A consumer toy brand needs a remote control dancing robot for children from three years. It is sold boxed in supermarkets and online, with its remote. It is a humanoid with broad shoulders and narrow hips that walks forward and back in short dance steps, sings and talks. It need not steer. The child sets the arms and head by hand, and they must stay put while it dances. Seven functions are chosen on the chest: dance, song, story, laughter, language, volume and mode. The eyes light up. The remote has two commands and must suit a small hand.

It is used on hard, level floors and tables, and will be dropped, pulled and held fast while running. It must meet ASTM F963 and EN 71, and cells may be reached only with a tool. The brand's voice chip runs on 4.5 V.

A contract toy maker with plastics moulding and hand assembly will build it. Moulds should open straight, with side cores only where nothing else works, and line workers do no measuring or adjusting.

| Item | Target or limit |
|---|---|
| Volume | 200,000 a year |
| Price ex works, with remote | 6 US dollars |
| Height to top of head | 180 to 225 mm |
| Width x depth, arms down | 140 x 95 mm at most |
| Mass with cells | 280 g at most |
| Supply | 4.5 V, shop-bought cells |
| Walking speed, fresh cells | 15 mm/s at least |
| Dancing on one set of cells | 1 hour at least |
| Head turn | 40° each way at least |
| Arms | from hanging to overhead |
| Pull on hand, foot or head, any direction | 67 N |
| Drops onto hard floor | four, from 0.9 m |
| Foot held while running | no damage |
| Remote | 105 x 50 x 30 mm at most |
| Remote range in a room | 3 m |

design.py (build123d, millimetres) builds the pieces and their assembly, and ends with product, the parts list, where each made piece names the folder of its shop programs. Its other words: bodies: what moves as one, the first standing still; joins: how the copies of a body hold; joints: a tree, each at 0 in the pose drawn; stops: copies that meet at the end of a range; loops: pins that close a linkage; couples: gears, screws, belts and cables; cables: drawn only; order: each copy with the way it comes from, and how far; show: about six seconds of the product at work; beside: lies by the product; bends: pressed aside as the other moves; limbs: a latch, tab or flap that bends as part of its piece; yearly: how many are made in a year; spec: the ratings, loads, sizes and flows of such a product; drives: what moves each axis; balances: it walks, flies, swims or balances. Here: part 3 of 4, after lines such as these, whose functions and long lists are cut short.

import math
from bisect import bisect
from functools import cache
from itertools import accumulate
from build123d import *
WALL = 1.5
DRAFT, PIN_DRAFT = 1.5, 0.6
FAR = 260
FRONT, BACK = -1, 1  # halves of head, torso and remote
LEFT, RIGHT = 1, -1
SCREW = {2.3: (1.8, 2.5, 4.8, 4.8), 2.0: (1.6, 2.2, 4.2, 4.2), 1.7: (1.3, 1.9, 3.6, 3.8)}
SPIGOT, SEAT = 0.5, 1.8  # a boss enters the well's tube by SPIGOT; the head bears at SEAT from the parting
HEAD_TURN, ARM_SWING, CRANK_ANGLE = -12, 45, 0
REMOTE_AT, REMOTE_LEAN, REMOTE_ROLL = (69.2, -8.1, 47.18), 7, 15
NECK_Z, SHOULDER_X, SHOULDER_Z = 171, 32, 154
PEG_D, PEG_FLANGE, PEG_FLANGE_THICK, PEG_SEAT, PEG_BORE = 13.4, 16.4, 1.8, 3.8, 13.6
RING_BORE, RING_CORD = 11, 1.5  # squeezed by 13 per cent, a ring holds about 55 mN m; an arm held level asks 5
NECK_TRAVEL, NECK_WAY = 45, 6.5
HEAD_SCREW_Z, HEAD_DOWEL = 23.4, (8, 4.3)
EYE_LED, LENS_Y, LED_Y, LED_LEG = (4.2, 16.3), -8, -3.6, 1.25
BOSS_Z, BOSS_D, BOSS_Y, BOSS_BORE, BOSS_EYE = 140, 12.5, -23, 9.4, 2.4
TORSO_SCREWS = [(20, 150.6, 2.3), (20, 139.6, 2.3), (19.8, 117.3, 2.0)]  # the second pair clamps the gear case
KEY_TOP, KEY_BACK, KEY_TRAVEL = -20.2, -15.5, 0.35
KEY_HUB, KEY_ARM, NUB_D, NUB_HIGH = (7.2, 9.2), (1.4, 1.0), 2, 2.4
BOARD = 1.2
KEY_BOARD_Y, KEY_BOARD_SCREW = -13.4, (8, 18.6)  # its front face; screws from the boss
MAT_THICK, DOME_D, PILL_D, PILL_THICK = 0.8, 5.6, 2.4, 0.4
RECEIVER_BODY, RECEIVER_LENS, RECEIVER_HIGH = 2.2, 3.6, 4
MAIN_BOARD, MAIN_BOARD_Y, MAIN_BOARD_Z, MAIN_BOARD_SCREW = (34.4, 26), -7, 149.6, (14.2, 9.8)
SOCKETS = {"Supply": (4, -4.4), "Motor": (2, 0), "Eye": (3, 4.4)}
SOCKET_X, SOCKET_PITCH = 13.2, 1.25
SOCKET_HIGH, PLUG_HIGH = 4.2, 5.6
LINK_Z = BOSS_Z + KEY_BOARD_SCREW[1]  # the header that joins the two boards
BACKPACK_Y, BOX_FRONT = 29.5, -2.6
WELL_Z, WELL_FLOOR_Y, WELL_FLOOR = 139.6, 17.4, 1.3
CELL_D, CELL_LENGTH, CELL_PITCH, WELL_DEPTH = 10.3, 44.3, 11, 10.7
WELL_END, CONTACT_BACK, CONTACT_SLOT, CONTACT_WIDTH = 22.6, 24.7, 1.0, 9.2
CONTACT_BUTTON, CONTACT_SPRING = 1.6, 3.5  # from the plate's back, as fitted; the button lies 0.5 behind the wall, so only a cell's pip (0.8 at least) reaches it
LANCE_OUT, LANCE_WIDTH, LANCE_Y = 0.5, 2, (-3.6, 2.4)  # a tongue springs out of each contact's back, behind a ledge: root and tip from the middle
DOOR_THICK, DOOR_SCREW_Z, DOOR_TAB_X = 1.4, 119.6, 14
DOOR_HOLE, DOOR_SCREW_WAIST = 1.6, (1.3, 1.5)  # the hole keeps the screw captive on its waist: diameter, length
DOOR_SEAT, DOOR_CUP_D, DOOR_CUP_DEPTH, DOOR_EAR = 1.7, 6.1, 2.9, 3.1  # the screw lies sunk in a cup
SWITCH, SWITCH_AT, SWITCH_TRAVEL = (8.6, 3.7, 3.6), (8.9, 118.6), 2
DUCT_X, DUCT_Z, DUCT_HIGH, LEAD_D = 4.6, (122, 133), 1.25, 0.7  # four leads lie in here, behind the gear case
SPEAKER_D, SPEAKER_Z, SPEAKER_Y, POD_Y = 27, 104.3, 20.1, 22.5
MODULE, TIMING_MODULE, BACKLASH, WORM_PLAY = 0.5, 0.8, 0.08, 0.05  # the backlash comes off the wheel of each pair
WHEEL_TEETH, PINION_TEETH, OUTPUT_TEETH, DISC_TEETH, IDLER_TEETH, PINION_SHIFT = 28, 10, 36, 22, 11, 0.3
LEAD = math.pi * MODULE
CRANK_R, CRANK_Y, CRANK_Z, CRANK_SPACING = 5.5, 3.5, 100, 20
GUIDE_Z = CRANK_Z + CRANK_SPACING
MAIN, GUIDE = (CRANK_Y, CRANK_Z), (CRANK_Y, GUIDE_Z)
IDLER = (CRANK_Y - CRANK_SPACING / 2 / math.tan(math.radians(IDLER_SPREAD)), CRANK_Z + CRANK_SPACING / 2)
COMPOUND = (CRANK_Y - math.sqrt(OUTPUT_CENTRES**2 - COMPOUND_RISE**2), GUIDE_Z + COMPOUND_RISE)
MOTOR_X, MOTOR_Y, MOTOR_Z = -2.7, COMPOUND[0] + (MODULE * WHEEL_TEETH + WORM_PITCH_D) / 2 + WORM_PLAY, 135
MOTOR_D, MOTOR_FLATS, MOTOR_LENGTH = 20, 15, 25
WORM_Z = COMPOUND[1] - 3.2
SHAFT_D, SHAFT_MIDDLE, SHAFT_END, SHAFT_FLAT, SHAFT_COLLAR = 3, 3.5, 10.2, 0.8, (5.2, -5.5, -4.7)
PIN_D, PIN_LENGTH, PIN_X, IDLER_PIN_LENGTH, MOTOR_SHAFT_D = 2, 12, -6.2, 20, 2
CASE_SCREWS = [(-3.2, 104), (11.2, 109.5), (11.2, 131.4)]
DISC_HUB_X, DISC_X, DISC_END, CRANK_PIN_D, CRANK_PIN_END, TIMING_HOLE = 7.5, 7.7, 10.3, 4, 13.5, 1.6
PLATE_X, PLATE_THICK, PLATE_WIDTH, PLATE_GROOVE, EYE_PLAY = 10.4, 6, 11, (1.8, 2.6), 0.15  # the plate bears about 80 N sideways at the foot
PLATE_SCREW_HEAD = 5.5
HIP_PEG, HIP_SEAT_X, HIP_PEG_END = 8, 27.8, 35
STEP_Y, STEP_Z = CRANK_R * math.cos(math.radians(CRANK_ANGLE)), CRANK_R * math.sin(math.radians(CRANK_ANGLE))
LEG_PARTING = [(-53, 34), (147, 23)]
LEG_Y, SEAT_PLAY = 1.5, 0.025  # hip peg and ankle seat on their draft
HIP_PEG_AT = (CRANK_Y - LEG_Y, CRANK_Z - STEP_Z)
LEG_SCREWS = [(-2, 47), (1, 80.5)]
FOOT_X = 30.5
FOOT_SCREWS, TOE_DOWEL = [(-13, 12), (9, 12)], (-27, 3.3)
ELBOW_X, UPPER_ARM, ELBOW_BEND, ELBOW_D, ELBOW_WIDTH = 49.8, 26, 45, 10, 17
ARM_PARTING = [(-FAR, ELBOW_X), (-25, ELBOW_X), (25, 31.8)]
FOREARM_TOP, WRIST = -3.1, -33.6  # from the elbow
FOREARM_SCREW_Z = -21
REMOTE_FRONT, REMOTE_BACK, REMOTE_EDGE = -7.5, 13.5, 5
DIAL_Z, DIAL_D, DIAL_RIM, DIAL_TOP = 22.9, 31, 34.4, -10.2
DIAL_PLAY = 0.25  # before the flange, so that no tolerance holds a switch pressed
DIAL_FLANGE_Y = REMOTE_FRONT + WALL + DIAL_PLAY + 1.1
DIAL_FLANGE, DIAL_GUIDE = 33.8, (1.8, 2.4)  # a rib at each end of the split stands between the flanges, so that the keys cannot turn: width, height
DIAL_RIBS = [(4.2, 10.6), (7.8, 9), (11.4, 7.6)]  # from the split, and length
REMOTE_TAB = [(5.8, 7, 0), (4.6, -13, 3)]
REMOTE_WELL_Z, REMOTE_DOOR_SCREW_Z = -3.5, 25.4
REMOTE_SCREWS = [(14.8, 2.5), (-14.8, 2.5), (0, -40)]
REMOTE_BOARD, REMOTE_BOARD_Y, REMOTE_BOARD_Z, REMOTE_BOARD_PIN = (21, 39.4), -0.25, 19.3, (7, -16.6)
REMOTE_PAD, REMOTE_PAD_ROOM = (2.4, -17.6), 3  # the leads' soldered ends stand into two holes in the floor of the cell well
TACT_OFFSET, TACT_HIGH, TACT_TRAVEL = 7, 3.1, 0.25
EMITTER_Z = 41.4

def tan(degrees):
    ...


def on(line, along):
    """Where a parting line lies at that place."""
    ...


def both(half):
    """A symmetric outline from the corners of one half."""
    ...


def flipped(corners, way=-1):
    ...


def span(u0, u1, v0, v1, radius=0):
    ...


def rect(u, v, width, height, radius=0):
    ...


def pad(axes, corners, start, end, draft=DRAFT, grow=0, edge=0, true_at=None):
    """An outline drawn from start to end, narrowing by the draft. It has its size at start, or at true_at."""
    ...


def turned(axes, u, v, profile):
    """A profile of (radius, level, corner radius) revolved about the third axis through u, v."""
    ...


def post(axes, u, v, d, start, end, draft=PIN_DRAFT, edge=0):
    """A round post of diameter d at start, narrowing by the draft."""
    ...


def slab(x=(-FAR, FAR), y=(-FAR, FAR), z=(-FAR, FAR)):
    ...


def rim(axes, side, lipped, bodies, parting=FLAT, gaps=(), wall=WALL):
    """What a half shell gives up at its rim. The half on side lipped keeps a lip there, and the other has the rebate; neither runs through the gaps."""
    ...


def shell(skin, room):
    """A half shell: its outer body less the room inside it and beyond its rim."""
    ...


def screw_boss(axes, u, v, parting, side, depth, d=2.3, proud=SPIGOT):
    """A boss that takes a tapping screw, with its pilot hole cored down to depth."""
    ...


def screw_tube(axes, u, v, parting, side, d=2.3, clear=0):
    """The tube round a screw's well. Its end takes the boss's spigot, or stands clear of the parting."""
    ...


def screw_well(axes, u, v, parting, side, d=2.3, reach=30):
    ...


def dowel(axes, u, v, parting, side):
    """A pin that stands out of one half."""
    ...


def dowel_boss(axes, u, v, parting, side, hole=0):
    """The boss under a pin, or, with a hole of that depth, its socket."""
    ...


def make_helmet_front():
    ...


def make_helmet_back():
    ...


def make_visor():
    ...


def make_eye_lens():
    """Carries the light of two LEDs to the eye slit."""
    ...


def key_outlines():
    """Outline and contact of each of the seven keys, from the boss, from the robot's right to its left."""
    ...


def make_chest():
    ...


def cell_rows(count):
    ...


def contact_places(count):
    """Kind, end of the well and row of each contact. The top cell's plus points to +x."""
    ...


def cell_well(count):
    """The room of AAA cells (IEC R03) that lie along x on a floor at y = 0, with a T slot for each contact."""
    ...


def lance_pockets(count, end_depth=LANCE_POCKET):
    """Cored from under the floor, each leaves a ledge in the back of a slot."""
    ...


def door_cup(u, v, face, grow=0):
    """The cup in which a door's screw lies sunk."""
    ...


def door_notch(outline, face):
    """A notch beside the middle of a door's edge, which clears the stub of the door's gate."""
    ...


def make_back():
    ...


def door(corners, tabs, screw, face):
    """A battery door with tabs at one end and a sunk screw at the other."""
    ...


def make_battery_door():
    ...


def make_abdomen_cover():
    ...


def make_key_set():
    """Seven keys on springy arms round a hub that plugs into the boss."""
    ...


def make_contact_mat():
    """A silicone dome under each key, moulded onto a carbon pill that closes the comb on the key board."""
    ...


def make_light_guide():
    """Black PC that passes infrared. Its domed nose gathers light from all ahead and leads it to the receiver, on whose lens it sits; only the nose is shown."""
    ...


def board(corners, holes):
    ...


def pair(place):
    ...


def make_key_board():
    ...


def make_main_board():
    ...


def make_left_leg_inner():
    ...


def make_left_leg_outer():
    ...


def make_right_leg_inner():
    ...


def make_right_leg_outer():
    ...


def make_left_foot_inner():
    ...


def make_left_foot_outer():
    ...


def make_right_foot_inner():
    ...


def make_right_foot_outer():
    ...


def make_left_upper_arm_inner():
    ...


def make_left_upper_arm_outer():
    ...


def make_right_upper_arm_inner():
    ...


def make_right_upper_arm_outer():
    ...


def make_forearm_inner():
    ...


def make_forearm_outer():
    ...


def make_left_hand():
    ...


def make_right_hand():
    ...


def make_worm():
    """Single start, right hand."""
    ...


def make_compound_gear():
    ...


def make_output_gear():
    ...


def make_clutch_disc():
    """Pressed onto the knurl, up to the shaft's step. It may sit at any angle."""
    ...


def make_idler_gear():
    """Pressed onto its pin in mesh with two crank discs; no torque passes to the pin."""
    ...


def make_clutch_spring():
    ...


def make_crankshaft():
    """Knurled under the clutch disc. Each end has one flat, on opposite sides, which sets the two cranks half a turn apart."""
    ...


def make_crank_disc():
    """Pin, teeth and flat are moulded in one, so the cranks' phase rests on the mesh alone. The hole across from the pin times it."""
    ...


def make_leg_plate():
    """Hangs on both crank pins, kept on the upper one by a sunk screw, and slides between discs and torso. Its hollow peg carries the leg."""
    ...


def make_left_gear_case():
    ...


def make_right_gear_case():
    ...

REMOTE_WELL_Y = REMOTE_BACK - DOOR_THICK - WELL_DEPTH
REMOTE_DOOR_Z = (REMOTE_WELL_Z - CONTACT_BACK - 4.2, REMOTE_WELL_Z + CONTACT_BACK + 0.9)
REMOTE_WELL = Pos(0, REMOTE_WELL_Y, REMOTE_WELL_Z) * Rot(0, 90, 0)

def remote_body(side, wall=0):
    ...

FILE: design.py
def emitter_notch():
    """Takes a 3 mm LED and its flange."""
    return turned("XYZ", 0, 0, [(0, EMITTER_Z - 1), (2, EMITTER_Z - 1), (2, EMITTER_Z + 1.1), (1.55, EMITTER_Z + 1.1), (1.55, EMITTER_Z + 8),
                                (0, EMITTER_Z + 8)])


def remote_door_outline():
    return both([(CELL_PITCH + 0.6, REMOTE_DOOR_Z[0], 0.8), (CELL_PITCH + 0.6, REMOTE_DOOR_Z[1], 1), (DOOR_EAR, REMOTE_DOOR_Z[1], 0),
                 (DOOR_EAR, REMOTE_DOOR_SCREW_Z + DOOR_EAR, 3)])


def remote_door_tabs(grow=0):
    bottom = REMOTE_DOOR_Z[0]
    return [span(way * 6 - 2.5 - grow, way * 6 + 2.5 + grow, bottom - 1.3 - grow, bottom + 1.1 + 9 * grow) for way in (LEFT, RIGHT)]


def remote_skin(side):
    with BuildPart() as skin:
        add(remote_body(side))
        if side == FRONT:
            add(post("XZY", 0, DIAL_Z, DIAL_RIM, REMOTE_FRONT + 1, REMOTE_FRONT - 1.2, 4, edge=0.6))
            add(pad("XZY", both(REMOTE_TAB), REMOTE_FRONT + 0.5, REMOTE_FRONT - 0.3, 10))
            add(post("XZY", 0, DIAL_Z, DIAL_D + 0.4, REMOTE_FRONT + 2.5, REMOTE_FRONT - 3, -PIN_DRAFT), mode=Mode.SUBTRACT)
            add([dowel("XZY", x, REMOTE_BOARD_Z + z, REMOTE_BOARD_Y - BOARD, side) & slab(y=(-FAR, REMOTE_BOARD_Y + 0.2)) for x, z in pair(REMOTE_BOARD_PIN)])
        else:
            add(pad("XZY", remote_door_outline(), REMOTE_BACK - DOOR_THICK, REMOTE_BACK + 1, -2, 0.15), mode=Mode.SUBTRACT)
            add(door_notch(remote_door_outline(), REMOTE_BACK), mode=Mode.SUBTRACT)
            add(REMOTE_WELL * cell_well(2), mode=Mode.SUBTRACT)
            add(door_cup(0, REMOTE_DOOR_SCREW_Z, REMOTE_BACK, 0.1), mode=Mode.SUBTRACT)
            add(post("XZY", 0, REMOTE_DOOR_SCREW_Z, SCREW[2.0][0], REMOTE_BACK, 4, 0), mode=Mode.SUBTRACT)
            add([screw_well("XZY", x, z, 0, side, 2.0) for x, z in REMOTE_SCREWS], mode=Mode.SUBTRACT)
    return skin.part


def remote_room(side):
    top = REMOTE_BOARD_Z + REMOTE_BOARD[1] / 2
    with BuildPart() as room:
        add(remote_body(side, WALL))
        add(rim("ZXY", side, BACK, lambda *half: [remote_body(*half)], gaps=[span(EMITTER_Z - 2, 50, -3, 3)]))
        add(emitter_notch())
        if side == FRONT:
            width, high = DIAL_GUIDE
            add([pad("XZY", flipped(span(DIAL_D / 2 + 0.35, 21, DIAL_Z - width / 2, DIAL_Z + width / 2), way), REMOTE_FRONT + 1, REMOTE_FRONT + WALL + high, 2,
                     edge=0.4, true_at=REMOTE_FRONT + WALL) for way in (LEFT, RIGHT)], mode=Mode.SUBTRACT)
            add([screw_boss("XZY", x, z, 0, side, 5, 2.0) for x, z in REMOTE_SCREWS], mode=Mode.SUBTRACT)
            for x, z in pair(REMOTE_BOARD_PIN):
                at = ("XZY", x, REMOTE_BOARD_Z + z, REMOTE_BOARD_Y - BOARD, side)
                add([dowel_boss(*at), dowel(*at) & slab(y=(-FAR, REMOTE_BOARD_Y + 0.2))], mode=Mode.SUBTRACT)
                add(pad("XZY", rect(math.copysign(9.4, x), top + 1.6, 1.2, 6), REMOTE_BOARD_Y - BOARD, REMOTE_FRONT, -PIN_DRAFT), mode=Mode.SUBTRACT)
        else:
            add(pad("XZY", rect(0, REMOTE_WELL_Z, 2 * CELL_PITCH + 3, 2 * CONTACT_BACK + 4, 1), REMOTE_WELL_Y - 1.2, REMOTE_BACK, -PIN_DRAFT),
                mode=Mode.SUBTRACT)
            add(pad("XZY", span(-CELL_PITCH - 2, CELL_PITCH + 2, REMOTE_DOOR_Z[0] - 1, REMOTE_DOOR_Z[1] + 1.2, 1), REMOTE_BACK - DOOR_THICK - 1.2, REMOTE_BACK,
                    -1), mode=Mode.SUBTRACT)
            add([pad("XZY", tab, REMOTE_BACK - DOOR_THICK + 0.05, -1, -PIN_DRAFT) for tab in remote_door_tabs(0.2)])
            add(post("XZY", 0, REMOTE_DOOR_SCREW_Z, 8.6, REMOTE_BACK - DOOR_CUP_DEPTH - 1.2, REMOTE_BACK, -1), mode=Mode.SUBTRACT)
            add(pad("XZY", rect(0, REMOTE_DOOR_SCREW_Z - 1.5, 4.2, 7.2, 2), 3, REMOTE_BACK, -PIN_DRAFT), mode=Mode.SUBTRACT)
            add([screw_tube("XZY", x, z, 0, side, 2.0) for x, z in REMOTE_SCREWS], mode=Mode.SUBTRACT)
            for x, z in REMOTE_SCREWS[:2]:  # webs to the wall
                add(pad("XZY", flipped(span(16.2, 21, z - 2.6, z + 2.6), math.copysign(1, x)), SPIGOT + 0.2, REMOTE_BACK, -PIN_DRAFT), mode=Mode.SUBTRACT)
            for x in (-8, 8):  # ribs behind the board
                add(pad("XZY", span(x - 0.6, x + 0.6, REMOTE_BOARD_Z - 14, top - 2), REMOTE_BOARD_Y + 0.02, REMOTE_BACK, -PIN_DRAFT), mode=Mode.SUBTRACT)
            add([post("XZY", x, REMOTE_BOARD_Z + z, REMOTE_PAD_ROOM, REMOTE_BOARD_Y, REMOTE_WELL_Y + 0.5) for x, z in pair(REMOTE_PAD)])
            add([REMOTE_WELL * pocket for pocket in lance_pockets(2, end_depth=1.6)])  # the end contacts' open into the pockets of the door's tabs
    return room.part


def make_remote_front():
    return shell(remote_skin(FRONT), remote_room(FRONT))


def make_remote_back():
    return shell(remote_skin(BACK), remote_room(BACK))


def make_remote_door():
    return door(remote_door_outline(), remote_door_tabs(), (0, REMOTE_DOOR_SCREW_Z), REMOTE_BACK)


def make_remote_key():
    """One half of the dial, from its middle. Its stem, and its flange whose ends lie against the guide ribs."""
    inside = REMOTE_FRONT + WALL + DIAL_PLAY
    back, split = DIAL_FLANGE_Y, lambda z, y0, y1, draft: pad("XZY", span(-20, 20, z, 20), y0, y1, draft)
    with BuildPart() as key:
        add(post("XZY", 0, 0, DIAL_D, back, DIAL_TOP, 1, edge=0.9) & split(0.1, back, DIAL_TOP - 1, PIN_DRAFT))
        add(post("XZY", 0, 0, DIAL_FLANGE, back, inside, 0) & split(DIAL_GUIDE[0] / 2 + 0.2, back, inside, 0))
        add([pad("XZY", rect(0, z, length, 2.2, 1.05), DIAL_TOP + 0.2, DIAL_TOP - 0.6, 5, edge=0.4) for z, length in DIAL_RIBS])
        add(post("XZY", 0, 0, DIAL_D - 2.6, back, DIAL_TOP + WALL, 1) & split(1.4, back + 1, DIAL_TOP, 1), mode=Mode.SUBTRACT)
        add(post("XZY", 0, TACT_OFFSET, 2.6, REMOTE_BOARD_Y - BOARD - TACT_HIGH, DIAL_TOP + 0.5, -1))
    return key.part


def make_remote_board():
    return board(rect(0, 0, *REMOTE_BOARD, 1.5), pair(REMOTE_BOARD_PIN))


# Bought parts

def revolved(profile):
    with BuildPart() as part:
        add(turned("XYZ", 0, 0, profile))
    return part.part


@cache
def make_screw(d, length, waist=None, washer=0):
    """Pan-head tapping screw with a cross recess; a captive one has a waist under its head, a washer-head one a flange."""
    head, high = 0.95 * d, 0.83 * d
    neck = [(d / 2, -waist[1]), (waist[0] / 2, -waist[1]), (waist[0] / 2, 0)] if waist else [(d / 2, 0)]
    with BuildPart() as screw:
        add(turned("XYZ", 0, 0, [(0, -length), (0.1 * d, -length), (d / 2, 0.8 * d - length), *neck, (head, 0), (head, 0.58 * high), (0.65 * d, high),
                                 (0, high)]))
        if washer:
            add(post("XYZ", 0, 0, washer, 0, 0.5, 0))
        with Locations((0, 0, high)):
            Box(d, 0.22 * d, high, mode=Mode.SUBTRACT)
            Box(0.22 * d, d, high, mode=Mode.SUBTRACT)
    return screw.part


def make_pin(length):
    return revolved([(0, 0), (0.8, 0), (1, 0.2), (1, length - 0.2), (0.8, length), (0, length)])


def make_carbon_pill():
    return revolved([(0, 0), (PILL_D / 2, 0), (PILL_D / 2, PILL_THICK), (0, PILL_THICK)])


def make_motor():
    """Size 130, shaft toward +z, terminals on the +y flat; the worm is pressed onto the shaft's knurl."""
    with BuildPart() as motor:
        add(post("XYZ", 0, 0, MOTOR_D, 0, -MOTOR_LENGTH, 0, edge=0.6) & slab(y=(-MOTOR_FLATS / 2, MOTOR_FLATS / 2)))
        add([post("XYZ", 0, 0, 6, 0, 1.6, 0), post("XYZ", 0, 0, 10, -MOTOR_LENGTH, -MOTOR_LENGTH - 2, 0)])
        with Locations(*((x, MOTOR_FLATS / 2 + 0.6, 2 - MOTOR_LENGTH) for x in (-3.8, 3.8))):
            Box(0.4, 1.6, 2)
        add(post("XYZ", 0, 0, MOTOR_SHAFT_D + 0.04, 2, -MOTOR_LENGTH - 1, 0), mode=Mode.SUBTRACT)
    return motor.part


def make_motor_shaft():
    return revolved([(0, -MOTOR_LENGTH - 1), (1, -MOTOR_LENGTH - 1), (1, 9.3), (0.8, 9.5), (0, 9.5)])


def make_motor_capacitor():
    with BuildPart() as capacitor:
        Cylinder(2, 1.8)
        with Locations((0, 0, -0.3)):
            Box(7.2, 0.5, 0.5)
    return capacitor.part


def make_cell():
    return revolved([(0, 0), (4.75, 0), (CELL_D / 2, 0.5), (CELL_D / 2, 42.6), (4.75, 43.1), (1.85, 43.1), (1.85, CELL_LENGTH), (0, CELL_LENGTH)])


def contact(kind, hand=1):
    """A plate with folded edges against x = 0, with a button, a conical spring, or both. It goes in toward -y, and its lance keeps it there."""
    width, thick, middle = CONTACT_WIDTH - 0.1 + CELL_PITCH * (kind == "bridge"), 0.4, CELL_D / 2 + 0.05
    offset, (root, tip) = hand * CELL_PITCH / 2 * (kind == "bridge"), LANCE_Y
    with BuildPart() as plate:
        add(slab((0, thick), (-middle, middle), (-width / 2, width / 2)))
        add([slab((0, CONTACT_SLOT), (-middle, middle), sorted((way * width / 2, way * (width / 2 - thick)))) for way in (-1, 1)])
        add(slab((0, thick), (root, tip + 0.3), (-LANCE_WIDTH / 2 - 0.2, LANCE_WIDTH / 2 + 0.2)), mode=Mode.SUBTRACT)
        add(pad("XYZ", [(0, root), (-LANCE_OUT, tip), (thick - LANCE_OUT, tip), (thick, root)], -LANCE_WIDTH / 2, LANCE_WIDTH / 2, 0))
        if kind != "bridge":
            add(slab((0, thick), (-middle - 3.5, -middle), (-1.4, 1.4)))
        if kind != "minus":
            add(turned("YZX", 0, -offset, [(0, thick), (2.6, thick), (2, CONTACT_BUTTON), (0, CONTACT_BUTTON)]))
        if kind != "plus":
            coils = [(3.1 - 0.3 * k - 0.3 * (k % 2), thick + k * (CONTACT_SPRING - thick) / 4) for k in range(5)]
            add(turned("YZX", 0, offset, [*coils, *((r - 0.6, x) for r, x in coils[::-1])]))
    return plate.part


def make_plus_contact():
    return contact("plus")


def make_minus_contact():
    return contact("minus")


def make_bridge_contact():
    return contact("bridge")


def make_left_bridge_contact():
    return contact("bridge", -1)


def make_friction_ring():
    with BuildPart() as ring:
        Torus((RING_BORE + RING_CORD) / 2, RING_CORD / 2)
    return ring.part


def make_led():
    d, top = 3, 5.2
    with BuildPart() as led:
        add(turned("XYZ", 0, 0, [(0, 0), (d / 2 + 0.4, 0), (d / 2 + 0.4, 1), (d / 2, 1), (d / 2, top, d / 2 - 0.15), (0, top)]))
        with Locations((-LED_LEG, 0, -2), (LED_LEG, 0, -2)):
            Box(0.5, 0.5, 4)
    return led.part


def make_speaker():
    """Its rim lies on z = 0, and it sounds toward +z."""
    rim = SPEAKER_D / 2
    return revolved([(0, -5), (6.5, -5), (6.5, -3), (rim - 2, -2), (rim, -2), (rim, 0), (rim - 1.5, 0), (4.5, -1.2), (0, -0.4)])


def make_switch():
    with BuildPart() as switch:
        add(slab((-SWITCH[0] / 2, SWITCH[0] / 2), (-SWITCH[2], 0), (-SWITCH[1] / 2, SWITCH[1] / 2)))
        add(slab((-1.5 - SWITCH_TRAVEL / 2, 1.5 + SWITCH_TRAVEL / 2), (-1.9, -0.4), (-1.25, 1.25)), mode=Mode.SUBTRACT)
        add(slab((-0.8 - SWITCH_TRAVEL / 2, 0.8 + SWITCH_TRAVEL / 2), (-1, 0), (-0.8, 0.8)), mode=Mode.SUBTRACT)
        with Locations(*((x, -SWITCH[2] - 1.5, 0) for x in (-2.5, 0, 2.5))):
            Box(0.6, 3, 0.4)
    return switch.part


def make_switch_slider():
    with BuildPart() as slider:
        add([slab((-1.5, 1.5), (-1.85, -0.45), (-1.2, 1.2)), slab((-0.75, 0.75), (-1, 3), (-0.75, 0.75))])
    return slider.part


def make_tact_switch():
    with BuildPart() as switch:
        add(pad("XYZ", rect(0, 0, 6, 6, 0.4), 0, 2.4, 0))
        add(turned("XYZ", 0, 0, [(0, 1.4 - TACT_TRAVEL), (2.05, 1.4 - TACT_TRAVEL), (2.05, 2), (1.55, 2), (1.55, 2.4), (0, 2.4)]), mode=Mode.SUBTRACT)
    return switch.part


def make_tact_plunger():
    return revolved([(0, 1.4), (2, 1.4), (2, 2), (1.5, 2), (1.5, TACT_HIGH), (0, TACT_HIGH)])


def make_receiver():
    with BuildPart() as receiver:
        add(pad("XYZ", rect(0, 0, 5, 4, 0.3), 0, RECEIVER_BODY, 0))
        add(post("XYZ", 0, 0, RECEIVER_LENS, RECEIVER_BODY, RECEIVER_HIGH, 0, edge=1.6))
    return receiver.part


def make_header():
    """Two rows of five pins at 1.27 mm."""
    with BuildPart() as header:
        add(pad("XYZ", rect(0, 0, 6.35, 3.4), 0, 1, 0))
        with Locations((0, 0, 2)), GridLocations(1.27, 1.27, 5, 2):
            Box(0.4, 0.4, 2)
    return header.part


def make_header_socket():
    with BuildPart() as socket:
        add(pad("XYZ", rect(0, 0, 6.75, 3), 0, 3, 0))
        with Locations((0, 0, 2)), GridLocations(1.27, 1.27, 5, 2):
            Box(0.38, 0.38, 2.4, mode=Mode.SUBTRACT)
    return socket.part


def make_socket(ways):
    """PicoBlade, with a key slot."""
    row = (ways - 1) * SOCKET_PITCH
    with BuildPart() as socket:
        add(pad("XYZ", rect(0, 0, row + 3, 3.2), 0, SOCKET_HIGH, 0))
        add([pad("XYZ", rect(0, 0, row + 2.05, 2.2), 1.2, SOCKET_HIGH, 0), pad("XYZ", rect(0, 1.3, 1.2, 1), 2.4, SOCKET_HIGH, 0)], mode=Mode.SUBTRACT)
    return socket.part

def make_plug(ways):
    row = (ways - 1) * SOCKET_PITCH
    with BuildPart() as plug:
        add([pad("XYZ", rect(0, 0, row + 2.05, 2.24), 1.2, PLUG_HIGH, 0), pad("XYZ", rect(0, 1.3, 1.1, 0.6), 2.5, PLUG_HIGH, 0),
             pad("XYZ", rect(0, 0, row + 3, 3.2), SOCKET_HIGH + 0.4, PLUG_HIGH, 0)])
    return plug.part


# Places

def facing(origin, z_dir, x_dir=None):
    return Plane(origin, x_dir=x_dir or ((0, 1, 0) if z_dir[0] else (1, 0, 0)), z_dir=z_dir).location


def on_shaft(at, angle, x=0, way=1):
    """A piece built about z, on the shaft through (y, z), with its +x at that angle from +y toward +z."""
    return facing((x, *at), (way, 0, 0), (0, math.cos(math.radians(angle)), math.sin(math.radians(angle))))


def meshed(at, angle, teeth, other_at, other_teeth):
    """The angle at which the other gear's teeth fall between this one's."""
    toward = math.degrees(math.atan2(other_at[1] - at[1], other_at[0] - at[0]))
    return toward + 180 + (180 - (angle - toward) * teeth) / other_teeth


def contacts(well, count, kind, ends=(-1, 1)):
    return [well * Pos(end * CONTACT_BACK, CELL_D / 2 + 0.05, z) * Rot(0, 90 + 90 * end, 0) for name, end, z in contact_places(count) if name == kind and end in ends]


def cells(well, count):
    ways = [(-1) ** k for k in range(count)]
    return [well * facing((way * (CONTACT_SPRING - CONTACT_BACK), CELL_D / 2 + 0.05, z), (way, 0, 0)) for way, z in zip(ways, cell_rows(count)[::-1])]


IDLER_ANGLE = meshed(MAIN, CRANK_ANGLE, DISC_TEETH, IDLER, IDLER_TEETH)
COMPOUND_ANGLE = meshed(GUIDE, CRANK_ANGLE, OUTPUT_TEETH, COMPOUND, PINION_TEETH)
WHEEL_TOOTH = (COMPOUND_ANGLE + 180 / WHEEL_TEETH) % (360 / WHEEL_TEETH) - 180 / WHEEL_TEETH
WORM_ANGLE = 270 - 360 * (COMPOUND[1] + MODULE * WHEEL_TEETH / 2 * math.radians(WHEEL_TOOTH) - WORM_Z) / LEAD
HEAD = Pos(0, 0, NECK_Z) * Rot(0, 0, HEAD_TURN)
ARM = Pos(0, 0, SHOULDER_Z) * Rot(ARM_SWING, 0, 0)
FOREARMS = {way: ARM * Pos(way * ELBOW_X, 0, -UPPER_ARM) * Rot(-ELBOW_BEND, 0, 0) for way in (LEFT, RIGHT)}
LEGS = {way: Pos(0, LEG_Y + way * STEP_Y, STEP_Z + way * STEP_Z) for way in (LEFT, RIGHT)}
TURNED = {LEFT: Rot(), RIGHT: Rot(0, 0, 180)}
WELL = Pos(0, WELL_FLOOR_Y, WELL_Z)
MOTOR = facing((MOTOR_X, MOTOR_Y, MOTOR_Z), (0, 0, -1), (-1, 0, 0))
HELD = Pos(*REMOTE_AT) * Rot(0, -REMOTE_ROLL, 0) * Rot(-REMOTE_LEAN, 0, 0)
SIDES = (LEFT, RIGHT)
AHEAD, BEHIND = (0, -1, 0), (0, 1, 0)


def crank_pin(way, z, x):
    return (way * x, CRANK_Y + way * STEP_Y, z + way * STEP_Z)


def from_inside(frame, way, x, y, z):
    """A screw that goes into a limb from its inner side."""
    return frame * facing((way * x, y, z), (-way, 0, 0))


def socket_place(name):
    return facing((SOCKET_X, MAIN_BOARD_Y, MAIN_BOARD_Z + SOCKETS[name][1]), BEHIND)


if __name__ == "__main__":
    long_screw, short_screw, door_screw = make_screw(2.3, 8), make_screw(2.0, 6), make_screw(2.0, 6, DOOR_SCREW_WAIST)
    assembly = Compound(children=[
        Pos() * make_chest(),  # Chest-1
        Pos() * make_back(),  # Back-1
        Pos() * make_abdomen_cover(),  # Abdomen cover-1
        Pos() * make_battery_door(),  # Battery door-1
        Pos(0, 0, BOSS_Z) * make_key_set(),  # Key set-1
        Pos(0, 0, BOSS_Z) * make_contact_mat(),  # Contact mat-1
        *[facing((x, KEY_BOARD_Y - KEY_TRAVEL, BOSS_Z + z), AHEAD) * make_carbon_pill() for _, (x, z) in key_outlines()],  # Carbon pill
        Pos(0, 0, BOSS_Z) * make_light_guide(),  # Light guide-1
        facing((0, KEY_BOARD_Y + BOARD, BOSS_Z), AHEAD) * make_key_board(),  # Key board-1
        facing((0, KEY_BOARD_Y, BOSS_Z), AHEAD) * make_receiver(),  # Receiver-1
        facing((0, MAIN_BOARD_Y, MAIN_BOARD_Z), AHEAD) * make_main_board(),  # Main board-1
        facing((0, KEY_BOARD_Y + BOARD, LINK_Z), BEHIND) * make_header(),  # Header-1
        facing((0, MAIN_BOARD_Y - BOARD, LINK_Z), AHEAD) * make_header_socket(),  # Header socket-1
        socket_place("Supply") * make_socket(SOCKETS["Supply"][0]),  # Supply socket-1
        socket_place("Motor") * make_socket(SOCKETS["Motor"][0]),  # Motor socket-1
        socket_place("Eye") * make_socket(SOCKETS["Eye"][0]),  # Eye socket-1
        socket_place("Supply") * make_plug(SOCKETS["Supply"][0]),  # Supply plug-1
        socket_place("Motor") * make_plug(SOCKETS["Motor"][0]),  # Motor plug-1
        socket_place("Eye") * make_plug(SOCKETS["Eye"][0]),  # Eye plug-1
        facing((0, SPEAKER_Y, SPEAKER_Z), BEHIND) * make_speaker(),  # Speaker-1
        Pos(SWITCH_AT[0], BACKPACK_Y - WALL, SWITCH_AT[1]) * make_switch(),  # Switch-1
        Pos(SWITCH_AT[0] - SWITCH_TRAVEL / 2, BACKPACK_Y - WALL, SWITCH_AT[1]) * make_switch_slider(),  # Switch slider-1
        *[place * make_cell() for place in cells(WELL, 3) + cells(HELD * REMOTE_WELL, 2)],  # Cell
        *[place * make_plus_contact() for place in contacts(WELL, 3, "plus") + contacts(HELD * REMOTE_WELL, 2, "plus")],  # Plus contact
        *[place * make_minus_contact() for place in contacts(WELL, 3, "minus") + contacts(HELD * REMOTE_WELL, 2, "minus")],  # Minus contact
        *[place * make_bridge_contact() for place in contacts(WELL, 3, "bridge", [RIGHT]) + contacts(HELD * REMOTE_WELL, 2, "bridge")],  # Bridge contact
        contacts(WELL, 3, "bridge", [LEFT])[0] * make_left_bridge_contact(),  # Left bridge contact-1
        *[facing((way * x, SEAT, z), BEHIND) * long_screw for x, z, _ in TORSO_SCREWS[:2] for way in SIDES],  # Torso screw
        *[facing((way * x, SEAT, z), BEHIND) * short_screw for x, z, _ in TORSO_SCREWS[2:] for way in SIDES],  # Waist screw
        *[facing((x, KEY_BOARD_Y + BOARD, BOSS_Z + z), BEHIND) * make_screw(1.7, 5) for x, z in pair(KEY_BOARD_SCREW)],  # Key board screw
        *[facing((x, MAIN_BOARD_Y, MAIN_BOARD_Z + z), BEHIND) * short_screw for x, z in pair(MAIN_BOARD_SCREW)],  # Main board screw
        facing((0, BACKPACK_Y - DOOR_SEAT, DOOR_SCREW_Z), BEHIND) * door_screw,  # Door screw-1
        HELD * facing((0, REMOTE_BACK - DOOR_SEAT, REMOTE_DOOR_SCREW_Z), BEHIND) * door_screw,  # Door screw-2

        Pos() * make_left_gear_case(),  # Left gear case-1
        Pos() * make_right_gear_case(),  # Right gear case-1
        *[facing((MOTOR_X - SEAT, *at), (-1, 0, 0)) * long_screw for at in CASE_SCREWS],  # Case screw
        MOTOR * make_motor(),  # Motor-1
        MOTOR * make_motor_shaft(),  # Motor shaft-1
        facing((MOTOR_X, MOTOR_Y + MOTOR_FLATS / 2 + 1.3, MOTOR_Z + MOTOR_LENGTH - 2), BEHIND) * make_motor_capacitor(),  # Motor capacitor-1
        Pos(MOTOR_X, MOTOR_Y, WORM_Z) * Rot(0, 0, WORM_ANGLE) * make_worm(),  # Worm-1
        on_shaft(COMPOUND, COMPOUND_ANGLE) * make_compound_gear(),  # Compound gear-1
        on_shaft(COMPOUND, 0, PIN_X) * make_pin(PIN_LENGTH),  # Gear pin-1
        on_shaft(GUIDE, CRANK_ANGLE) * make_output_gear(),  # Output gear-1
        on_shaft(GUIDE, CRANK_ANGLE) * make_clutch_disc(),  # Clutch disc-1
        on_shaft(GUIDE, 0, SHAFT_COLLAR[2]) * make_clutch_spring(),  # Clutch spring-1
        on_shaft(IDLER, 0, -IDLER_PIN_LENGTH / 2) * make_pin(IDLER_PIN_LENGTH),  # Idler pin-1
        *[on_shaft(IDLER, IDLER_ANGLE, 0, way) * make_idler_gear() for way in SIDES],  # Idler gear
        *[on_shaft(at, CRANK_ANGLE) * make_crankshaft() for at in (MAIN, GUIDE)],  # Crankshaft
        *[on_shaft(at, CRANK_ANGLE + 90 - 90 * way, 0, way) * make_crank_disc() for at in (MAIN, GUIDE) for way in SIDES],  # Crank disc
        *[facing(crank_pin(way, GUIDE_Z, CRANK_PIN_END), (way, 0, 0)) * make_screw(2.0, 5, None, PLATE_SCREW_HEAD) for way in SIDES],  # Plate screw
        *[Pos(crank_pin(way, CRANK_Z, 0)) * TURNED[way] * make_leg_plate() for way in SIDES],  # Leg plate

        LEGS[LEFT] * make_left_leg_inner(),  # Left leg inner-1
        LEGS[LEFT] * make_left_leg_outer(),  # Left leg outer-1
        LEGS[LEFT] * make_left_foot_inner(),  # Left foot inner-1
        LEGS[LEFT] * make_left_foot_outer(),  # Left foot outer-1
        LEGS[RIGHT] * make_right_leg_inner(),  # Right leg inner-1
        LEGS[RIGHT] * make_right_leg_outer(),  # Right leg outer-1
        LEGS[RIGHT] * make_right_foot_inner(),  # Right foot inner-1
        LEGS[RIGHT] * make_right_foot_outer(),  # Right foot outer-1
        *[from_inside(LEGS[way], way, HIP_SEAT_X - WALL, *HIP_PEG_AT) * make_screw(2.0, 8) for way in SIDES],  # Hip screw
        *[from_inside(LEGS[way], way, on(LEG_PARTING, z) - SEAT, y, z) * long_screw for way in SIDES for y, z in LEG_SCREWS],  # Leg screw
        *[from_inside(LEGS[way], way, FOOT_X - SEAT, y, z) * long_screw for way in SIDES for y, z in FOOT_SCREWS],  # Foot screw

        ARM * make_left_upper_arm_inner(),  # Left upper arm inner-1
        ARM * make_left_upper_arm_outer(),  # Left upper arm outer-1
        ARM * make_right_upper_arm_inner(),  # Right upper arm inner-1
        ARM * make_right_upper_arm_outer(),  # Right upper arm outer-1
        *[FOREARMS[way] * TURNED[way] * make_forearm_inner() for way in SIDES],  # Forearm inner
        *[FOREARMS[way] * TURNED[way] * make_forearm_outer() for way in SIDES],  # Forearm outer
        FOREARMS[LEFT] * Pos(0, 0, WRIST) * make_left_hand(),  # Left hand-1
        FOREARMS[RIGHT] * Pos(0, 0, WRIST) * make_right_hand(),  # Right hand-1
        *[from_inside(ARM, way, on(ARM_PARTING, 0) - SEAT, 0, 0) * long_screw for way in SIDES],  # Shoulder screw
        *[from_inside(FOREARMS[way], way, -SEAT, 0, FOREARM_SCREW_Z) * long_screw for way in SIDES],  # Forearm screw
        *[facing((way * (SHOULDER_X - PEG_SEAT / 2), 0, SHOULDER_Z), (1, 0, 0)) * make_friction_ring() for way in SIDES],  # Friction ring
        Pos(0, 0, NECK_Z - PEG_SEAT / 2) * make_friction_ring(),  # Friction ring-3

        HEAD * make_helmet_front(),  # Helmet front-1
        HEAD * make_helmet_back(),  # Helmet back-1
        HEAD * make_visor(),  # Visor-1
        HEAD * make_eye_lens(),  # Eye lens-1
        *[HEAD * facing((x, LED_Y + 1, z), AHEAD) * make_led() for x, z in pair(EYE_LED)],  # Eye LED
        HEAD * facing((0, SEAT, HEAD_SCREW_Z), BEHIND) * long_screw,  # Head screw-1

        HELD * make_remote_front(),  # Remote front-1
        HELD * make_remote_back(),  # Remote back-1
        HELD * make_remote_door(),  # Remote door-1
        *[HELD * Pos(0, 0, DIAL_Z) * Rot(0, angle, 0) * make_remote_key() for angle in (0, 180)],  # Remote key
        HELD * facing((0, REMOTE_BOARD_Y, REMOTE_BOARD_Z), AHEAD) * make_remote_board(),  # Remote board-1
        *[HELD * facing((0, REMOTE_BOARD_Y - BOARD, DIAL_Z + way * TACT_OFFSET), AHEAD) * make_tact_switch() for way in (1, -1)],  # Tact switch
        *[HELD * facing((0, REMOTE_BOARD_Y - BOARD, DIAL_Z + way * TACT_OFFSET), AHEAD) * make_tact_plunger() for way in (1, -1)],  # Tact plunger
        HELD * Pos(0, 0, EMITTER_Z) * make_led(),  # Emitter-1
        *[HELD * facing((x, SEAT, z), BEHIND) * short_screw for x, z in REMOTE_SCREWS],  # Remote screw
    ])


MINT, BLACK, WHITE, NATURAL = "#70dcb8 plastic", "#1e1e20 plastic", "#f4efe6 plastic", "#f0ede0 plastic"


def made(material, finish, *names, **more):
    return {name: {"folder": name.lower().replace(" ", "_"), "material": material, "finish": finish, **more} for name in names}


def bought(what, *names, **more):
    return {name: {"bought": what, **more} for name in names}


pieces = {
    **made("ABS", MINT, "Chest", "Back", "Battery door", "Helmet front", "Helmet back", "Forearm inner", "Forearm outer", "Left hand", "Right hand"),
    **made("ABS", MINT, *(f"{hand} {limb} {half}" for hand in ("Left", "Right") for limb in ("upper arm", "leg", "foot") for half in ("inner", "outer"))),
    **made("ABS", BLACK, "Key set", "Visor"),
    **made("ABS", BLACK, "Abdomen cover", set=True),
    **made("ABS", "#a8f0d8 plastic", "Eye lens"),  # a translucent grade
    **made("ABS", WHITE, "Remote front", "Remote back", "Remote door", "Remote key"),
    **made("PA6-GF50", MINT, "Leg plate"),
    **made("PC", "#141016 plastic", "Light guide"),  # dyed black, and clear to infrared
    **made("PA6", NATURAL, "Compound gear", "Idler gear", "Clutch disc"),
    **made("acetal (POM)", NATURAL, "Left gear case", "Right gear case", "Worm", "Output gear", "Crank disc"),
    **made("silicone", "light grey rubber", "Contact mat"),
    **made("cold-heading steel C10C", "nickel", "Crankshaft"),
    **made("stainless steel 304", "stainless steel", "Clutch spring"),
    **made("FR4", "green", "Main board", "Key board", "Remote board"),
    **bought("TAPPING 2.3x8", "Torso screw", "Leg screw", "Foot screw", "Shoulder screw", "Forearm screw", "Head screw", "Case screw"),
    **bought("TAPPING 2x8", "Hip screw"),
    **bought("TAPPING 2x6", "Waist screw", "Main board screw", "Remote screw"),
    **bought("TAPPING 1.7x5", "Key board screw"),
    **bought("captive tapping screw 2 x 6 with a waisted shank", "Door screw", material="steel", finish="zinc steel",
             threads=[{"male": True, "d": 2, "pitch": -0.9, "from": [0, 0, -DOOR_SCREW_WAIST[1]], "to": [0, 0, -6]}]),
    **bought("washer-head tapping screw 2 x 5", "Plate screw", material="steel", finish="zinc steel",
             threads=[{"male": True, "d": 2, "pitch": -0.9, "from": [0, 0, 0], "to": [0, 0, -5]}]),
    **bought("ISO2338 2x12", "Gear pin"),
    **bought("ISO2338 2x20", "Idler pin"),
    **bought("ORING 11x1.5", "Friction ring"),
    **bought("CELL AAA", "Cell", grams=11.5),
    **bought("LED 3", "Eye LED", "Emitter"),  # green in the eyes, 940 nm in the remote
    **bought("DC motor 130 with knurled shaft, 4.5 V 0.25 A, stall 0.5 A", "Motor", material="steel", finish="zinc steel", grams=16),
    **bought("DC motor 130 with knurled shaft, 4.5 V 0.25 A, stall 0.5 A", "Motor shaft", material="steel", finish="steel", grams=1),
    **bought("ceramic disc capacitor 100 nF 50 V", "Motor capacitor", material="ceramic", finish="#c8782a plastic", grams=0.1),
    **bought("speaker 27 mm, 32 ohm 0.5 W", "Speaker", material="steel", finish="zinc steel", grams=5),
    **bought("slide switch SS12D00, 0.5 A", "Switch", material="steel", finish="nickel", grams=0.3),
    **bought("slide switch SS12D00, 0.5 A", "Switch slider", material="acetal (POM)", finish=BLACK, grams=0.03),
    **bought("tact switch 6 x 6 x 3.1, 1.6 N, with its dome spring", "Tact switch", "Tact plunger", material="PA6", finish=BLACK, grams=0.1),
    **bought("infrared receiver IRM-H638T, 38 kHz", "Receiver", material="epoxy", finish=BLACK, grams=0.1),
    **bought("pin header 2 x 5, 1.27 mm", "Header", material="PA6", finish=BLACK, grams=0.1),
    **bought("header socket 2 x 5, 1.27 mm", "Header socket", material="PA6", finish=BLACK, grams=0.1),
    **{f"{name} {half}": {"bought": f"{half} PicoBlade 1.25 mm, {ways} ways, 1 A", "material": "PA6", "finish": WHITE, "grams": 0.05}
       for name, (ways, _) in SOCKETS.items() for half in ("socket", "plug")},
    **bought("conductive carbon pill 2.4 x 0.4 for keypads, 100 ohm", "Carbon pill", material="silicone", finish="black rubber", grams=0.002),
    **bought("AAA battery contact, button with solder tab", "Plus contact", material="spring steel", finish="nickel", grams=0.4),
    **bought("AAA battery contact, conical spring (free length 7) with solder tab", "Minus contact", material="spring steel", finish="nickel", grams=0.5),
    **bought("AAA battery contact, button and conical spring (free length 7)", "Bridge contact", material="spring steel", finish="nickel", grams=0.9),
    **bought("AAA battery contact, conical spring (free length 7) and button", "Left bridge contact", material="spring steel", finish="nickel", grams=0.9),
}


def copies(name, *numbers):
    return [f"{name}-{n}" for n in numbers or (1,)]


def point(frame, *at):
    return [round(v, 3) for v in (frame * Pos(*at)).position]


def toward(frame, *way):
    return [round(v, 5) for v in (frame * Pos(*way)).position - frame.position]


def hinge(name, on_body, at, axis=(1, 0, 0), moves=None, **more):
    return {"name": name, "type": "hinge", "on": on_body, "moves": moves or name, "at": list(at), "axis": list(axis), **more}


def slide(name, on_body, at, axis, travel, **more):
    return {"name": name, "type": "slide", "on": on_body, "moves": name, "at": list(at), "axis": list(axis), "range": [0, travel], **more}


def put(names, way=None, travel=30, **more):
    names = [names if names[0] == "@" or names[-1].isdigit() else f"{names}-1"] if isinstance(names, str) else names
    return {"put": names, **({"from": list(way), "travel": travel} if way else {}), **more}


def group(name, *steps):
    return {"group": name, "steps": list(steps)}


def lead(colour, stations, d=LEAD_D):
    """An insulated wire through points, each with its body."""
    points = [Vector(at) for _, at in stations]
    legs = [Vector(), *((b - a).normalized() for a, b in zip(points, points[1:])), Vector()]
    ways = [come + go for come, go in zip(legs, legs[1:])]
    return {"d": d, "finish": f"{colour} plastic", "through": [[body, list(at), [round(v, 3) for v in way.normalized()]]
                                                               for (body, at), way in zip(stations, ways)]}


def in_torso(*points):
    return [("torso", at) for at in points]


def in_duct(lane):
    return [(DUCT_X + (lane - 1.5) * LEAD_D, WELL_FLOOR_Y - WELL_FLOOR - 0.6, z) for z in DUCT_Z[::-1]]


def from_plug(name, pin):
    """Pins count from the robot's middle outward."""
    ways, z = SOCKETS[name]
    return in_torso(*((SOCKET_X + (pin - (ways + 1) / 2) * SOCKET_PITCH, MAIN_BOARD_Y + PLUG_HIGH + y, MAIN_BOARD_Z + z) for y in (0, 2.5)))


def to_duct(pin):
    """From the supply plug, round the motor; its first three pins take the duct's first three lanes."""
    step = (pin - 1) * 0.9
    return from_plug("Supply", pin) + in_torso((10.4 + step, 8.5, 144), (6.6 + step, 14.2, 139.5), *in_duct(pin - 1))


def to_speaker(pin):
    return to_duct(pin) + in_torso((2.2 + 1.4 * pin, 15.8, 117), (1.4 + 2 * pin, SPEAKER_Y - 2.7, SPEAKER_Z + 8.5))


def to_switch(pin):
    pin_x, z = SWITCH_AT[0] + 2.5 * pin, SWITCH_AT[1]
    return in_torso((DUCT_X + 1.2 + pin, 15.5, z + 1.4 + 0.3 * pin), (pin_x, 18.2, z), (pin_x, SWITCH_PIN_Y, z))


def eye_way(pole):
    """Over the motor and up through the neck, to the outer leg of one LED."""
    over_motor = in_torso((13 + pole / 2, 2.4, 158), (11.4, -0.5 + pole / 2, 162.2), (3.4, -2.4 + pole / 2, 162.4))
    in_head = ((0.6, -1, -4), (0.6, 0, 4), (4, 4, 11), (EYE_LED[0] + LED_LEG, LED_Y + 5, EYE_LED[1]))
    return from_plug("Eye", 2 + pole) + over_motor + [("head", point(HEAD, pole * x, y, z)) for x, y, z in in_head]


def eye_bridge(pole):
    """From there to the inner leg of the other LED."""
    way = ((EYE_LED[0] + LED_LEG, 4.6, 0), (4, 6.6, 1.6), (-1.5, 6.6, 1.6), (LED_LEG - EYE_LED[0], 4.6, 0))
    return [("head", point(HEAD, pole * x, LED_Y + y, EYE_LED[1] + pole * z)) for x, y, z in way]


def remote_way(pole):
    tab, board_pad = (CELL_PITCH / 2, REMOTE_WELL_Y - 3.3, REMOTE_WELL_Z - TAB_X), (REMOTE_PAD[0], REMOTE_BOARD_Y - BOARD, REMOTE_BOARD_Z + REMOTE_PAD[1])
    return [("remote", point(HELD, pole * x, y, z)) for x, y, z in (tab, (4, -3.5, -20), (2.5, -3.5, -4), board_pad)]


def chest_key(name, corners, contact, root):
    """A key bends about its arm, at that distance from the boss."""
    along = complex(*contact) / abs(complex(*contact))
    xs, zs = zip(*(c[:2] for c in corners), (root * along.real, root * along.imag))
    return {"name": name, "of": "Key set-1", "box": [[min(xs) - 0.05, KEY_TOP - 1, min(zs) - 0.05], [max(xs) + 0.05, KEY_BACK + 1, max(zs) + 0.05]],
            "at": [root * along.real, KEY_BACK - KEY_ARM[1] / 2, BOSS_Z + root * along.imag], "axis": [-along.imag, 0, along.real],
            "range": [0, round(math.degrees(KEY_TRAVEL / (abs(complex(*contact)) - root)), 1)]}


def leg_steps(hand, n, way):
    inward, outward = (-way, 0, 0), (way, 0, 0)
    return group(f"{hand} leg", put(f"{hand} leg inner"), put(f"{hand} leg outer", outward), put(copies("Leg screw", 2 * n - 1, 2 * n), inward),
                 put(f"Leg plate-{n}", inward),
                 put(f"Hip screw-{n}", inward), put(f"{hand} foot inner", inward, 50), put(f"{hand} foot outer", outward),
                 put(copies("Foot screw", 2 * n - 1, 2 * n), inward, 50))


def arm_steps(hand, n, way):
    inward, outward = (-way, 0, 0), (way, 0, 0)
    return group(f"{hand} arm", put(f"{hand} upper arm inner"), put(f"{hand} upper arm outer", outward), put(f"Shoulder screw-{n}", inward),
                 put(f"Forearm inner-{n}", inward),
                 put(f"{hand} hand", outward), put(f"Forearm outer-{n}", outward), put(f"Forearm screw-{n}", inward), put(f"Friction ring-{n}", inward))


def door_step(name, frame, face, tabs_z, up):
    """Tabs first, then swung shut; up is 1 if the screw lies above the tabs."""
    return put(name, path=[toward(frame, 0, tan(14), up), toward(frame, 0, 20, 0)],
               turn={"at": point(frame, 0, face, tabs_z), "axis": toward(frame, 1, 0, 0), "angle": -14 * up})


HANDS = (("Left", 1, LEFT), ("Right", 2, RIGHT))
KEY_ROOTS = {"dance key": 5.4, "song key": 8.2, "volume key": 11, "mode key": 6.8, "story key": 11, "laughter key": 8.2, "language key": 5.4}
TO_LEFT, TO_RIGHT, BELOW = (1, 0, 0), (-1, 0, 0), (0, 0, -1)
HEAD_BACK, HELD_BACK, HELD_FRONT = toward(HEAD, *BEHIND), toward(HELD, *BEHIND), toward(HELD, *AHEAD)
SOCKET_COPIES, PLUG_COPIES = ([f"{name} {half}-1" for name in SOCKETS] for half in ("socket", "plug"))
PILLS = copies("Carbon pill", *range(1, 8))
BACK_CONTACTS, REMOTE_CONTACTS = ([f"{kind} contact-{n}" for kind in ("Plus", "Minus", "Bridge")] for n in (1, 2))
TORSO_COPIES = ["Chest-1", "Back-1", "Abdomen cover-1", "Battery door-1", "Door screw-1", *copies("Torso screw", 1, 2, 3, 4), *copies("Waist screw", 1, 2),
                "Key set-1", "Contact mat-1", *PILLS, "Light guide-1", "Key board-1", "Receiver-1", "Header-1", *copies("Key board screw", 1, 2),
                "Main board-1", "Header socket-1", *SOCKET_COPIES, *PLUG_COPIES, *copies("Main board screw", 1, 2),
                "Speaker-1", "Switch-1", *BACK_CONTACTS, "Left bridge contact-1", *copies("Cell", 1, 2, 3),
                "Left gear case-1", "Right gear case-1", "Motor-1", "Motor capacitor-1", "Gear pin-1", *copies("Case screw", 1, 2, 3)]
REMOTE_COPIES = ["Remote front-1", "Remote back-1", "Remote door-1", "Door screw-2", *copies("Remote screw", 1, 2, 3), "Remote board-1", "Emitter-1",
                 *copies("Tact switch", 1, 2), *copies("Cell", 4, 5), *REMOTE_CONTACTS]
REDUCTION = WHEEL_TEETH * OUTPUT_TEETH / PINION_TEETH
STEP_BACK, STEP_AHEAD = (round(REDUCTION * (angle - CRANK_ANGLE)) for angle in (0, 180))  # the motor's angle with both feet on the floor
TAB_X, TAB_Y = CONTACT_BACK - 0.2, WELL_FLOOR_Y - 3.3
SWITCH_PIN_Y = BACKPACK_Y - WALL - SWITCH[2] - 3
TERMINAL_Y, TERMINAL_Z = MOTOR_Y + MOTOR_FLATS / 2 + 1.4, MOTOR_Z + MOTOR_LENGTH - 2

product = {
    "name": "MAX infrared walking robot with remote",
    "yearly": 200000,
    "pieces": pieces,
    "balances": True,
    "bodies": {
        **{f"{hand.lower()} leg": [*(f"{hand} {limb} {half}-1" for limb in ("leg", "foot") for half in ("inner", "outer")), f"Leg plate-{n}", f"Hip screw-{n}",
                                   *copies("Leg screw", 2 * n - 1, 2 * n), *copies("Foot screw", 2 * n - 1, 2 * n)] for hand, n, _ in HANDS[::-1]},
        "torso": TORSO_COPIES,
        "head": ["Helmet front-1", "Helmet back-1", "Visor-1", "Eye lens-1", *copies("Eye LED", 1, 2), "Head screw-1", "Friction ring-3"],
        **{f"{hand.lower()} arm": [f"{hand} upper arm inner-1", f"{hand} upper arm outer-1", f"{hand} hand-1",
                                   f"Forearm inner-{n}", f"Forearm outer-{n}", f"Shoulder screw-{n}", f"Forearm screw-{n}", f"Friction ring-{n}"]
           for hand, n, _ in HANDS},
        "main crank": ["Crankshaft-1", *copies("Crank disc", 1, 2)],
        "idler": ["Idler pin-1", *copies("Idler gear", 1, 2)],
        # The output gear is loose on its shaft, and turns it through the dogs of the clutch until they slip
        "guide crank": ["Crankshaft-2", "Clutch disc-1", "Output gear-1", "Clutch spring-1", *copies("Crank disc", 3, 4), *copies("Plate screw", 1, 2)],
        "worm wheel": ["Compound gear-1"],
        "rotor": ["Motor shaft-1", "Worm-1"],
        "power switch": ["Switch slider-1"],
        "remote": REMOTE_COPIES,
        "forward key": ["Remote key-1", "Tact plunger-1"],
        "backward key": ["Remote key-2", "Tact plunger-2"],
    },
    "joins": [
        *([*two, "press"] for two in (("Worm-1", "Motor shaft-1"), ("Clutch disc-1", "Crankshaft-2"), ("Gear pin-1", "Right gear case-1"))),
        *([name, "Idler pin-1", "press"] for name in copies("Idler gear", 1, 2)),
        *([f"Crank disc-{n}", f"Crankshaft-{(n + 1) // 2}", "press"] for n in (1, 2, 3, 4)),
        *([led, "Eye lens-1", "glue"] for led in copies("Eye LED", 1, 2)),
        *([*two, "glue"] for two in (("Visor-1", "Helmet front-1"), ("Eye lens-1", "Visor-1"), ("Speaker-1", "Back-1"), ("Switch-1", "Back-1"))),
        ["Abdomen cover-1", "Chest-1", "stake"],
        *(["Contact mat-1", pill, "overmould"] for pill in PILLS),
        *([name, "Back-1", "snap"] for name in (*BACK_CONTACTS, "Left bridge contact-1")),
        *([name, "Remote back-1", "snap"] for name in REMOTE_CONTACTS),
        ["Motor capacitor-1", "Motor-1", "solder"],
        *([name, "Key board-1", "solder"] for name in ("Receiver-1", "Header-1")),
        *([name, "Main board-1", "solder"] for name in ("Header socket-1", *SOCKET_COPIES)),
        # Header and plugs are only plugged in, and their spring contacts hold them
        ["Header-1", "Header socket-1", "press"],
        *([*two, "press"] for two in zip(PLUG_COPIES, SOCKET_COPIES)),
        *([name, "Remote board-1", "solder"] for name in ("Emitter-1", *copies("Tact switch", 1, 2))),
    ],
    "joints": [  # from the standing right foot upward; in a walk the two feet stand in turn
        hinge("right hip", "right leg", crank_pin(RIGHT, CRANK_Z, PLATE_X + 1), moves="main crank"),
        hinge("walk", "main crank", (0, *MAIN), TO_RIGHT, "torso"),
        hinge("left hip", "main crank", crank_pin(LEFT, CRANK_Z, PLATE_X + 1), moves="left leg"),
        hinge("neck", "torso", (0, 0, NECK_Z), (0, 0, 1), "head", range=[-NECK_TRAVEL - HEAD_TURN, NECK_TRAVEL - HEAD_TURN],
              holds_by=["Friction ring-3", "Chest-1"]),
        *(hinge(f"{hand.lower()} shoulder", "torso", (way * SHOULDER_X, 0, SHOULDER_Z), moves=f"{hand.lower()} arm", holds_by=[f"Friction ring-{n}", "Chest-1"])
          for hand, n, way in HANDS),
        hinge("idler", "torso", (0, *IDLER)),
        hinge("guide crank", "torso", (0, *GUIDE)),
        hinge("worm wheel", "torso", (0, *COMPOUND)),
        hinge("motor", "torso", (MOTOR_X, MOTOR_Y, MOTOR_Z), (0, 0, 1), "rotor"),
        slide("power switch", "torso", (SWITCH_AT[0], BACKPACK_Y, SWITCH_AT[1]), TO_LEFT, SWITCH_TRAVEL, holds_by=["Switch slider-1", "Switch-1"]),
        slide("remote", "right leg", REMOTE_AT, TO_LEFT, 40, loose=True),
        *(slide(name, "remote", point(HELD, 0, REMOTE_FRONT, DIAL_Z + way * TACT_OFFSET), HELD_BACK, TACT_TRAVEL,
                holds_by=[f"Tact plunger-{n}", f"Tact switch-{n}"])
          for name, n, way in (("forward key", 1, 1), ("backward key", 2, -1))),
    ],
    "stops": [{"joint": "neck", "at": way * NECK_TRAVEL - HEAD_TURN, "between": ["Helmet back-1", "Chest-1"]} for way in SIDES],
    "loops": [{"between": [f"{hand.lower()} leg", "guide crank"], "at": list(crank_pin(way, GUIDE_Z, PLATE_X + 1)), "axis": [1, 0, 0]}
              for hand, _, way in HANDS],
    "couples": [
        {"follows": "worm wheel", "drive": "motor", "ratio": -1 / WHEEL_TEETH, "between": ["Compound gear-1", "Worm-1"]},
        {"follows": "guide crank", "drive": "worm wheel", "ratio": -PINION_TEETH / OUTPUT_TEETH, "between": ["Output gear-1", "Compound gear-1"]},
        {"follows": "idler", "drive": "guide crank", "ratio": -DISC_TEETH / IDLER_TEETH, "between": ["Idler gear-1", "Crank disc-3"]},
        {"follows": "walk", "drive": "idler", "ratio": -IDLER_TEETH / DISC_TEETH, "between": ["Crank disc-1", "Idler gear-1"]},
    ],
    # At the cranks, through 100.8 to 1 at 40 per cent: 30 mN m rated, 60 at stall, and 49 on 3.7 V. A step asks 17 mN m, at 50 rpm or 18 mm a second.
    # The clutch slips at about 30 mN m (26 to 37). Switched off, the robot sinks onto both feet or rests on its worm.
    "drives": [{"joint": "motor", "by": ["Motor-1", "Motor shaft-1"], "rated": 0.00075, "peak": 0.0015, "speed": 30000, "brake": False}],
    "limbs": [chest_key(name, *key, root) for (name, root), key in zip(KEY_ROOTS.items(), key_outlines())],
    "bends": [["Contact mat-1", "Key set-1"]],

    # Robot: one rail of 4.5 V and 0.7 A at most, from three AAA cells through the slide switch, which also stops the motor,
    #   to the four-way supply socket, a MOSFET against reversed cells and a resettable fuse of 0.75 A.
    #   Motor, 0.5 A at stall: four-transistor bridge on the main board, two-way motor socket, red and black leads.
    #   Speaker, 0.1 A: one transistor on the main board, two ways of the supply socket, yellow leads.
    #   Eye LEDs, green, 2 x 9 mA: a controller pin and a resistor, three-way eye socket, leads through the neck.
    #   Seven keys and the infrared receiver: controller inputs; the ten-way header carries them, and the key board's supply.
    # Remote: one rail of 3 V and 0.1 A, from two AAA cells to pads on its board. Keys and emitter are on the board.
    # The leads to back shell, motor and head have 40 mm of slack, so that they are plugged into the open chest; it lies folded beside the motor
    "cables": [
        lead("red", in_torso((TAB_X, TAB_Y, WELL_Z + CELL_PITCH), (24.9, 12, 145), (24.6, 13, 136.5), (20, 15, 134.4), (9, 15.5, 135), *in_duct(3)) + to_switch(1)),
        lead("red", to_duct(3) + to_switch(0)),
        lead("black", from_plug("Supply", 4) + in_torso((14.2, 8.5, 145.4), (9, 14.6, 144), (-9, 14.6, 139), (-15, 14.4, 135), (-21, 13, 133.4),
                                                        (-TAB_X, TAB_Y, WELL_Z - CELL_PITCH))),
        lead("red", from_plug("Motor", 1) + in_torso((11.6, 7, 151), (8, 12.6, 153), (4.2, 13.8, 156), (MOTOR_X + 3.8, TERMINAL_Y, TERMINAL_Z))),
        lead("black", from_plug("Motor", 2) + in_torso((12.8, 7, 149.6), (8.6, 13, 150), (1, 14, 152), (MOTOR_X - 3.8, TERMINAL_Y, TERMINAL_Z))),
        *(lead("yellow", to_speaker(pin)) for pin in (1, 2)),
        *(lead(colour, way(pole), 0.6) for way in (eye_way, eye_bridge) for colour, pole in (("blue", 1), ("white", -1))),
        *(lead(colour, remote_way(pole)) for colour, pole in (("red", 1), ("black", -1))),
    ],
    "order": [
        group("motor", put(["Motor-1", "Motor shaft-1"]), put("Worm", BELOW), put("Motor capacitor", BEHIND)),
        group("guide shaft", put("Crankshaft-2"), put("Clutch spring", TO_LEFT), put("Output gear", TO_LEFT), put("Clutch disc", TO_LEFT)),
        group("idler shaft", put("Idler pin"), put("Idler gear-1", TO_LEFT)),
        *(leg_steps(*side) for side in HANDS),
        # Gears and plates are greased; the left discs are pinned through their timing holes while the idlers go on
        group("walking gear", put("Right gear case"),
              *(put(name, TO_LEFT, 40) for name in ("Gear pin", "Compound gear", "@motor", "@guide shaft", "Crankshaft-1", "Left gear case")),
              put(copies("Case screw", 1, 2, 3), TO_RIGHT), put(copies("Crank disc", 1, 3), TO_LEFT), put(copies("Crank disc", 2, 4), TO_RIGHT),
              put("@idler shaft", TO_LEFT), put("Idler gear-2", TO_RIGHT),
              put("@Left leg", TO_LEFT, 50), put("Plate screw-1", TO_LEFT), put("@Right leg", TO_RIGHT, 50), put("Plate screw-2", TO_RIGHT)),
        *(arm_steps(*side) for side in HANDS),
        group("eyes", put("Eye lens"), put(copies("Eye LED", 1, 2), HEAD_BACK)),
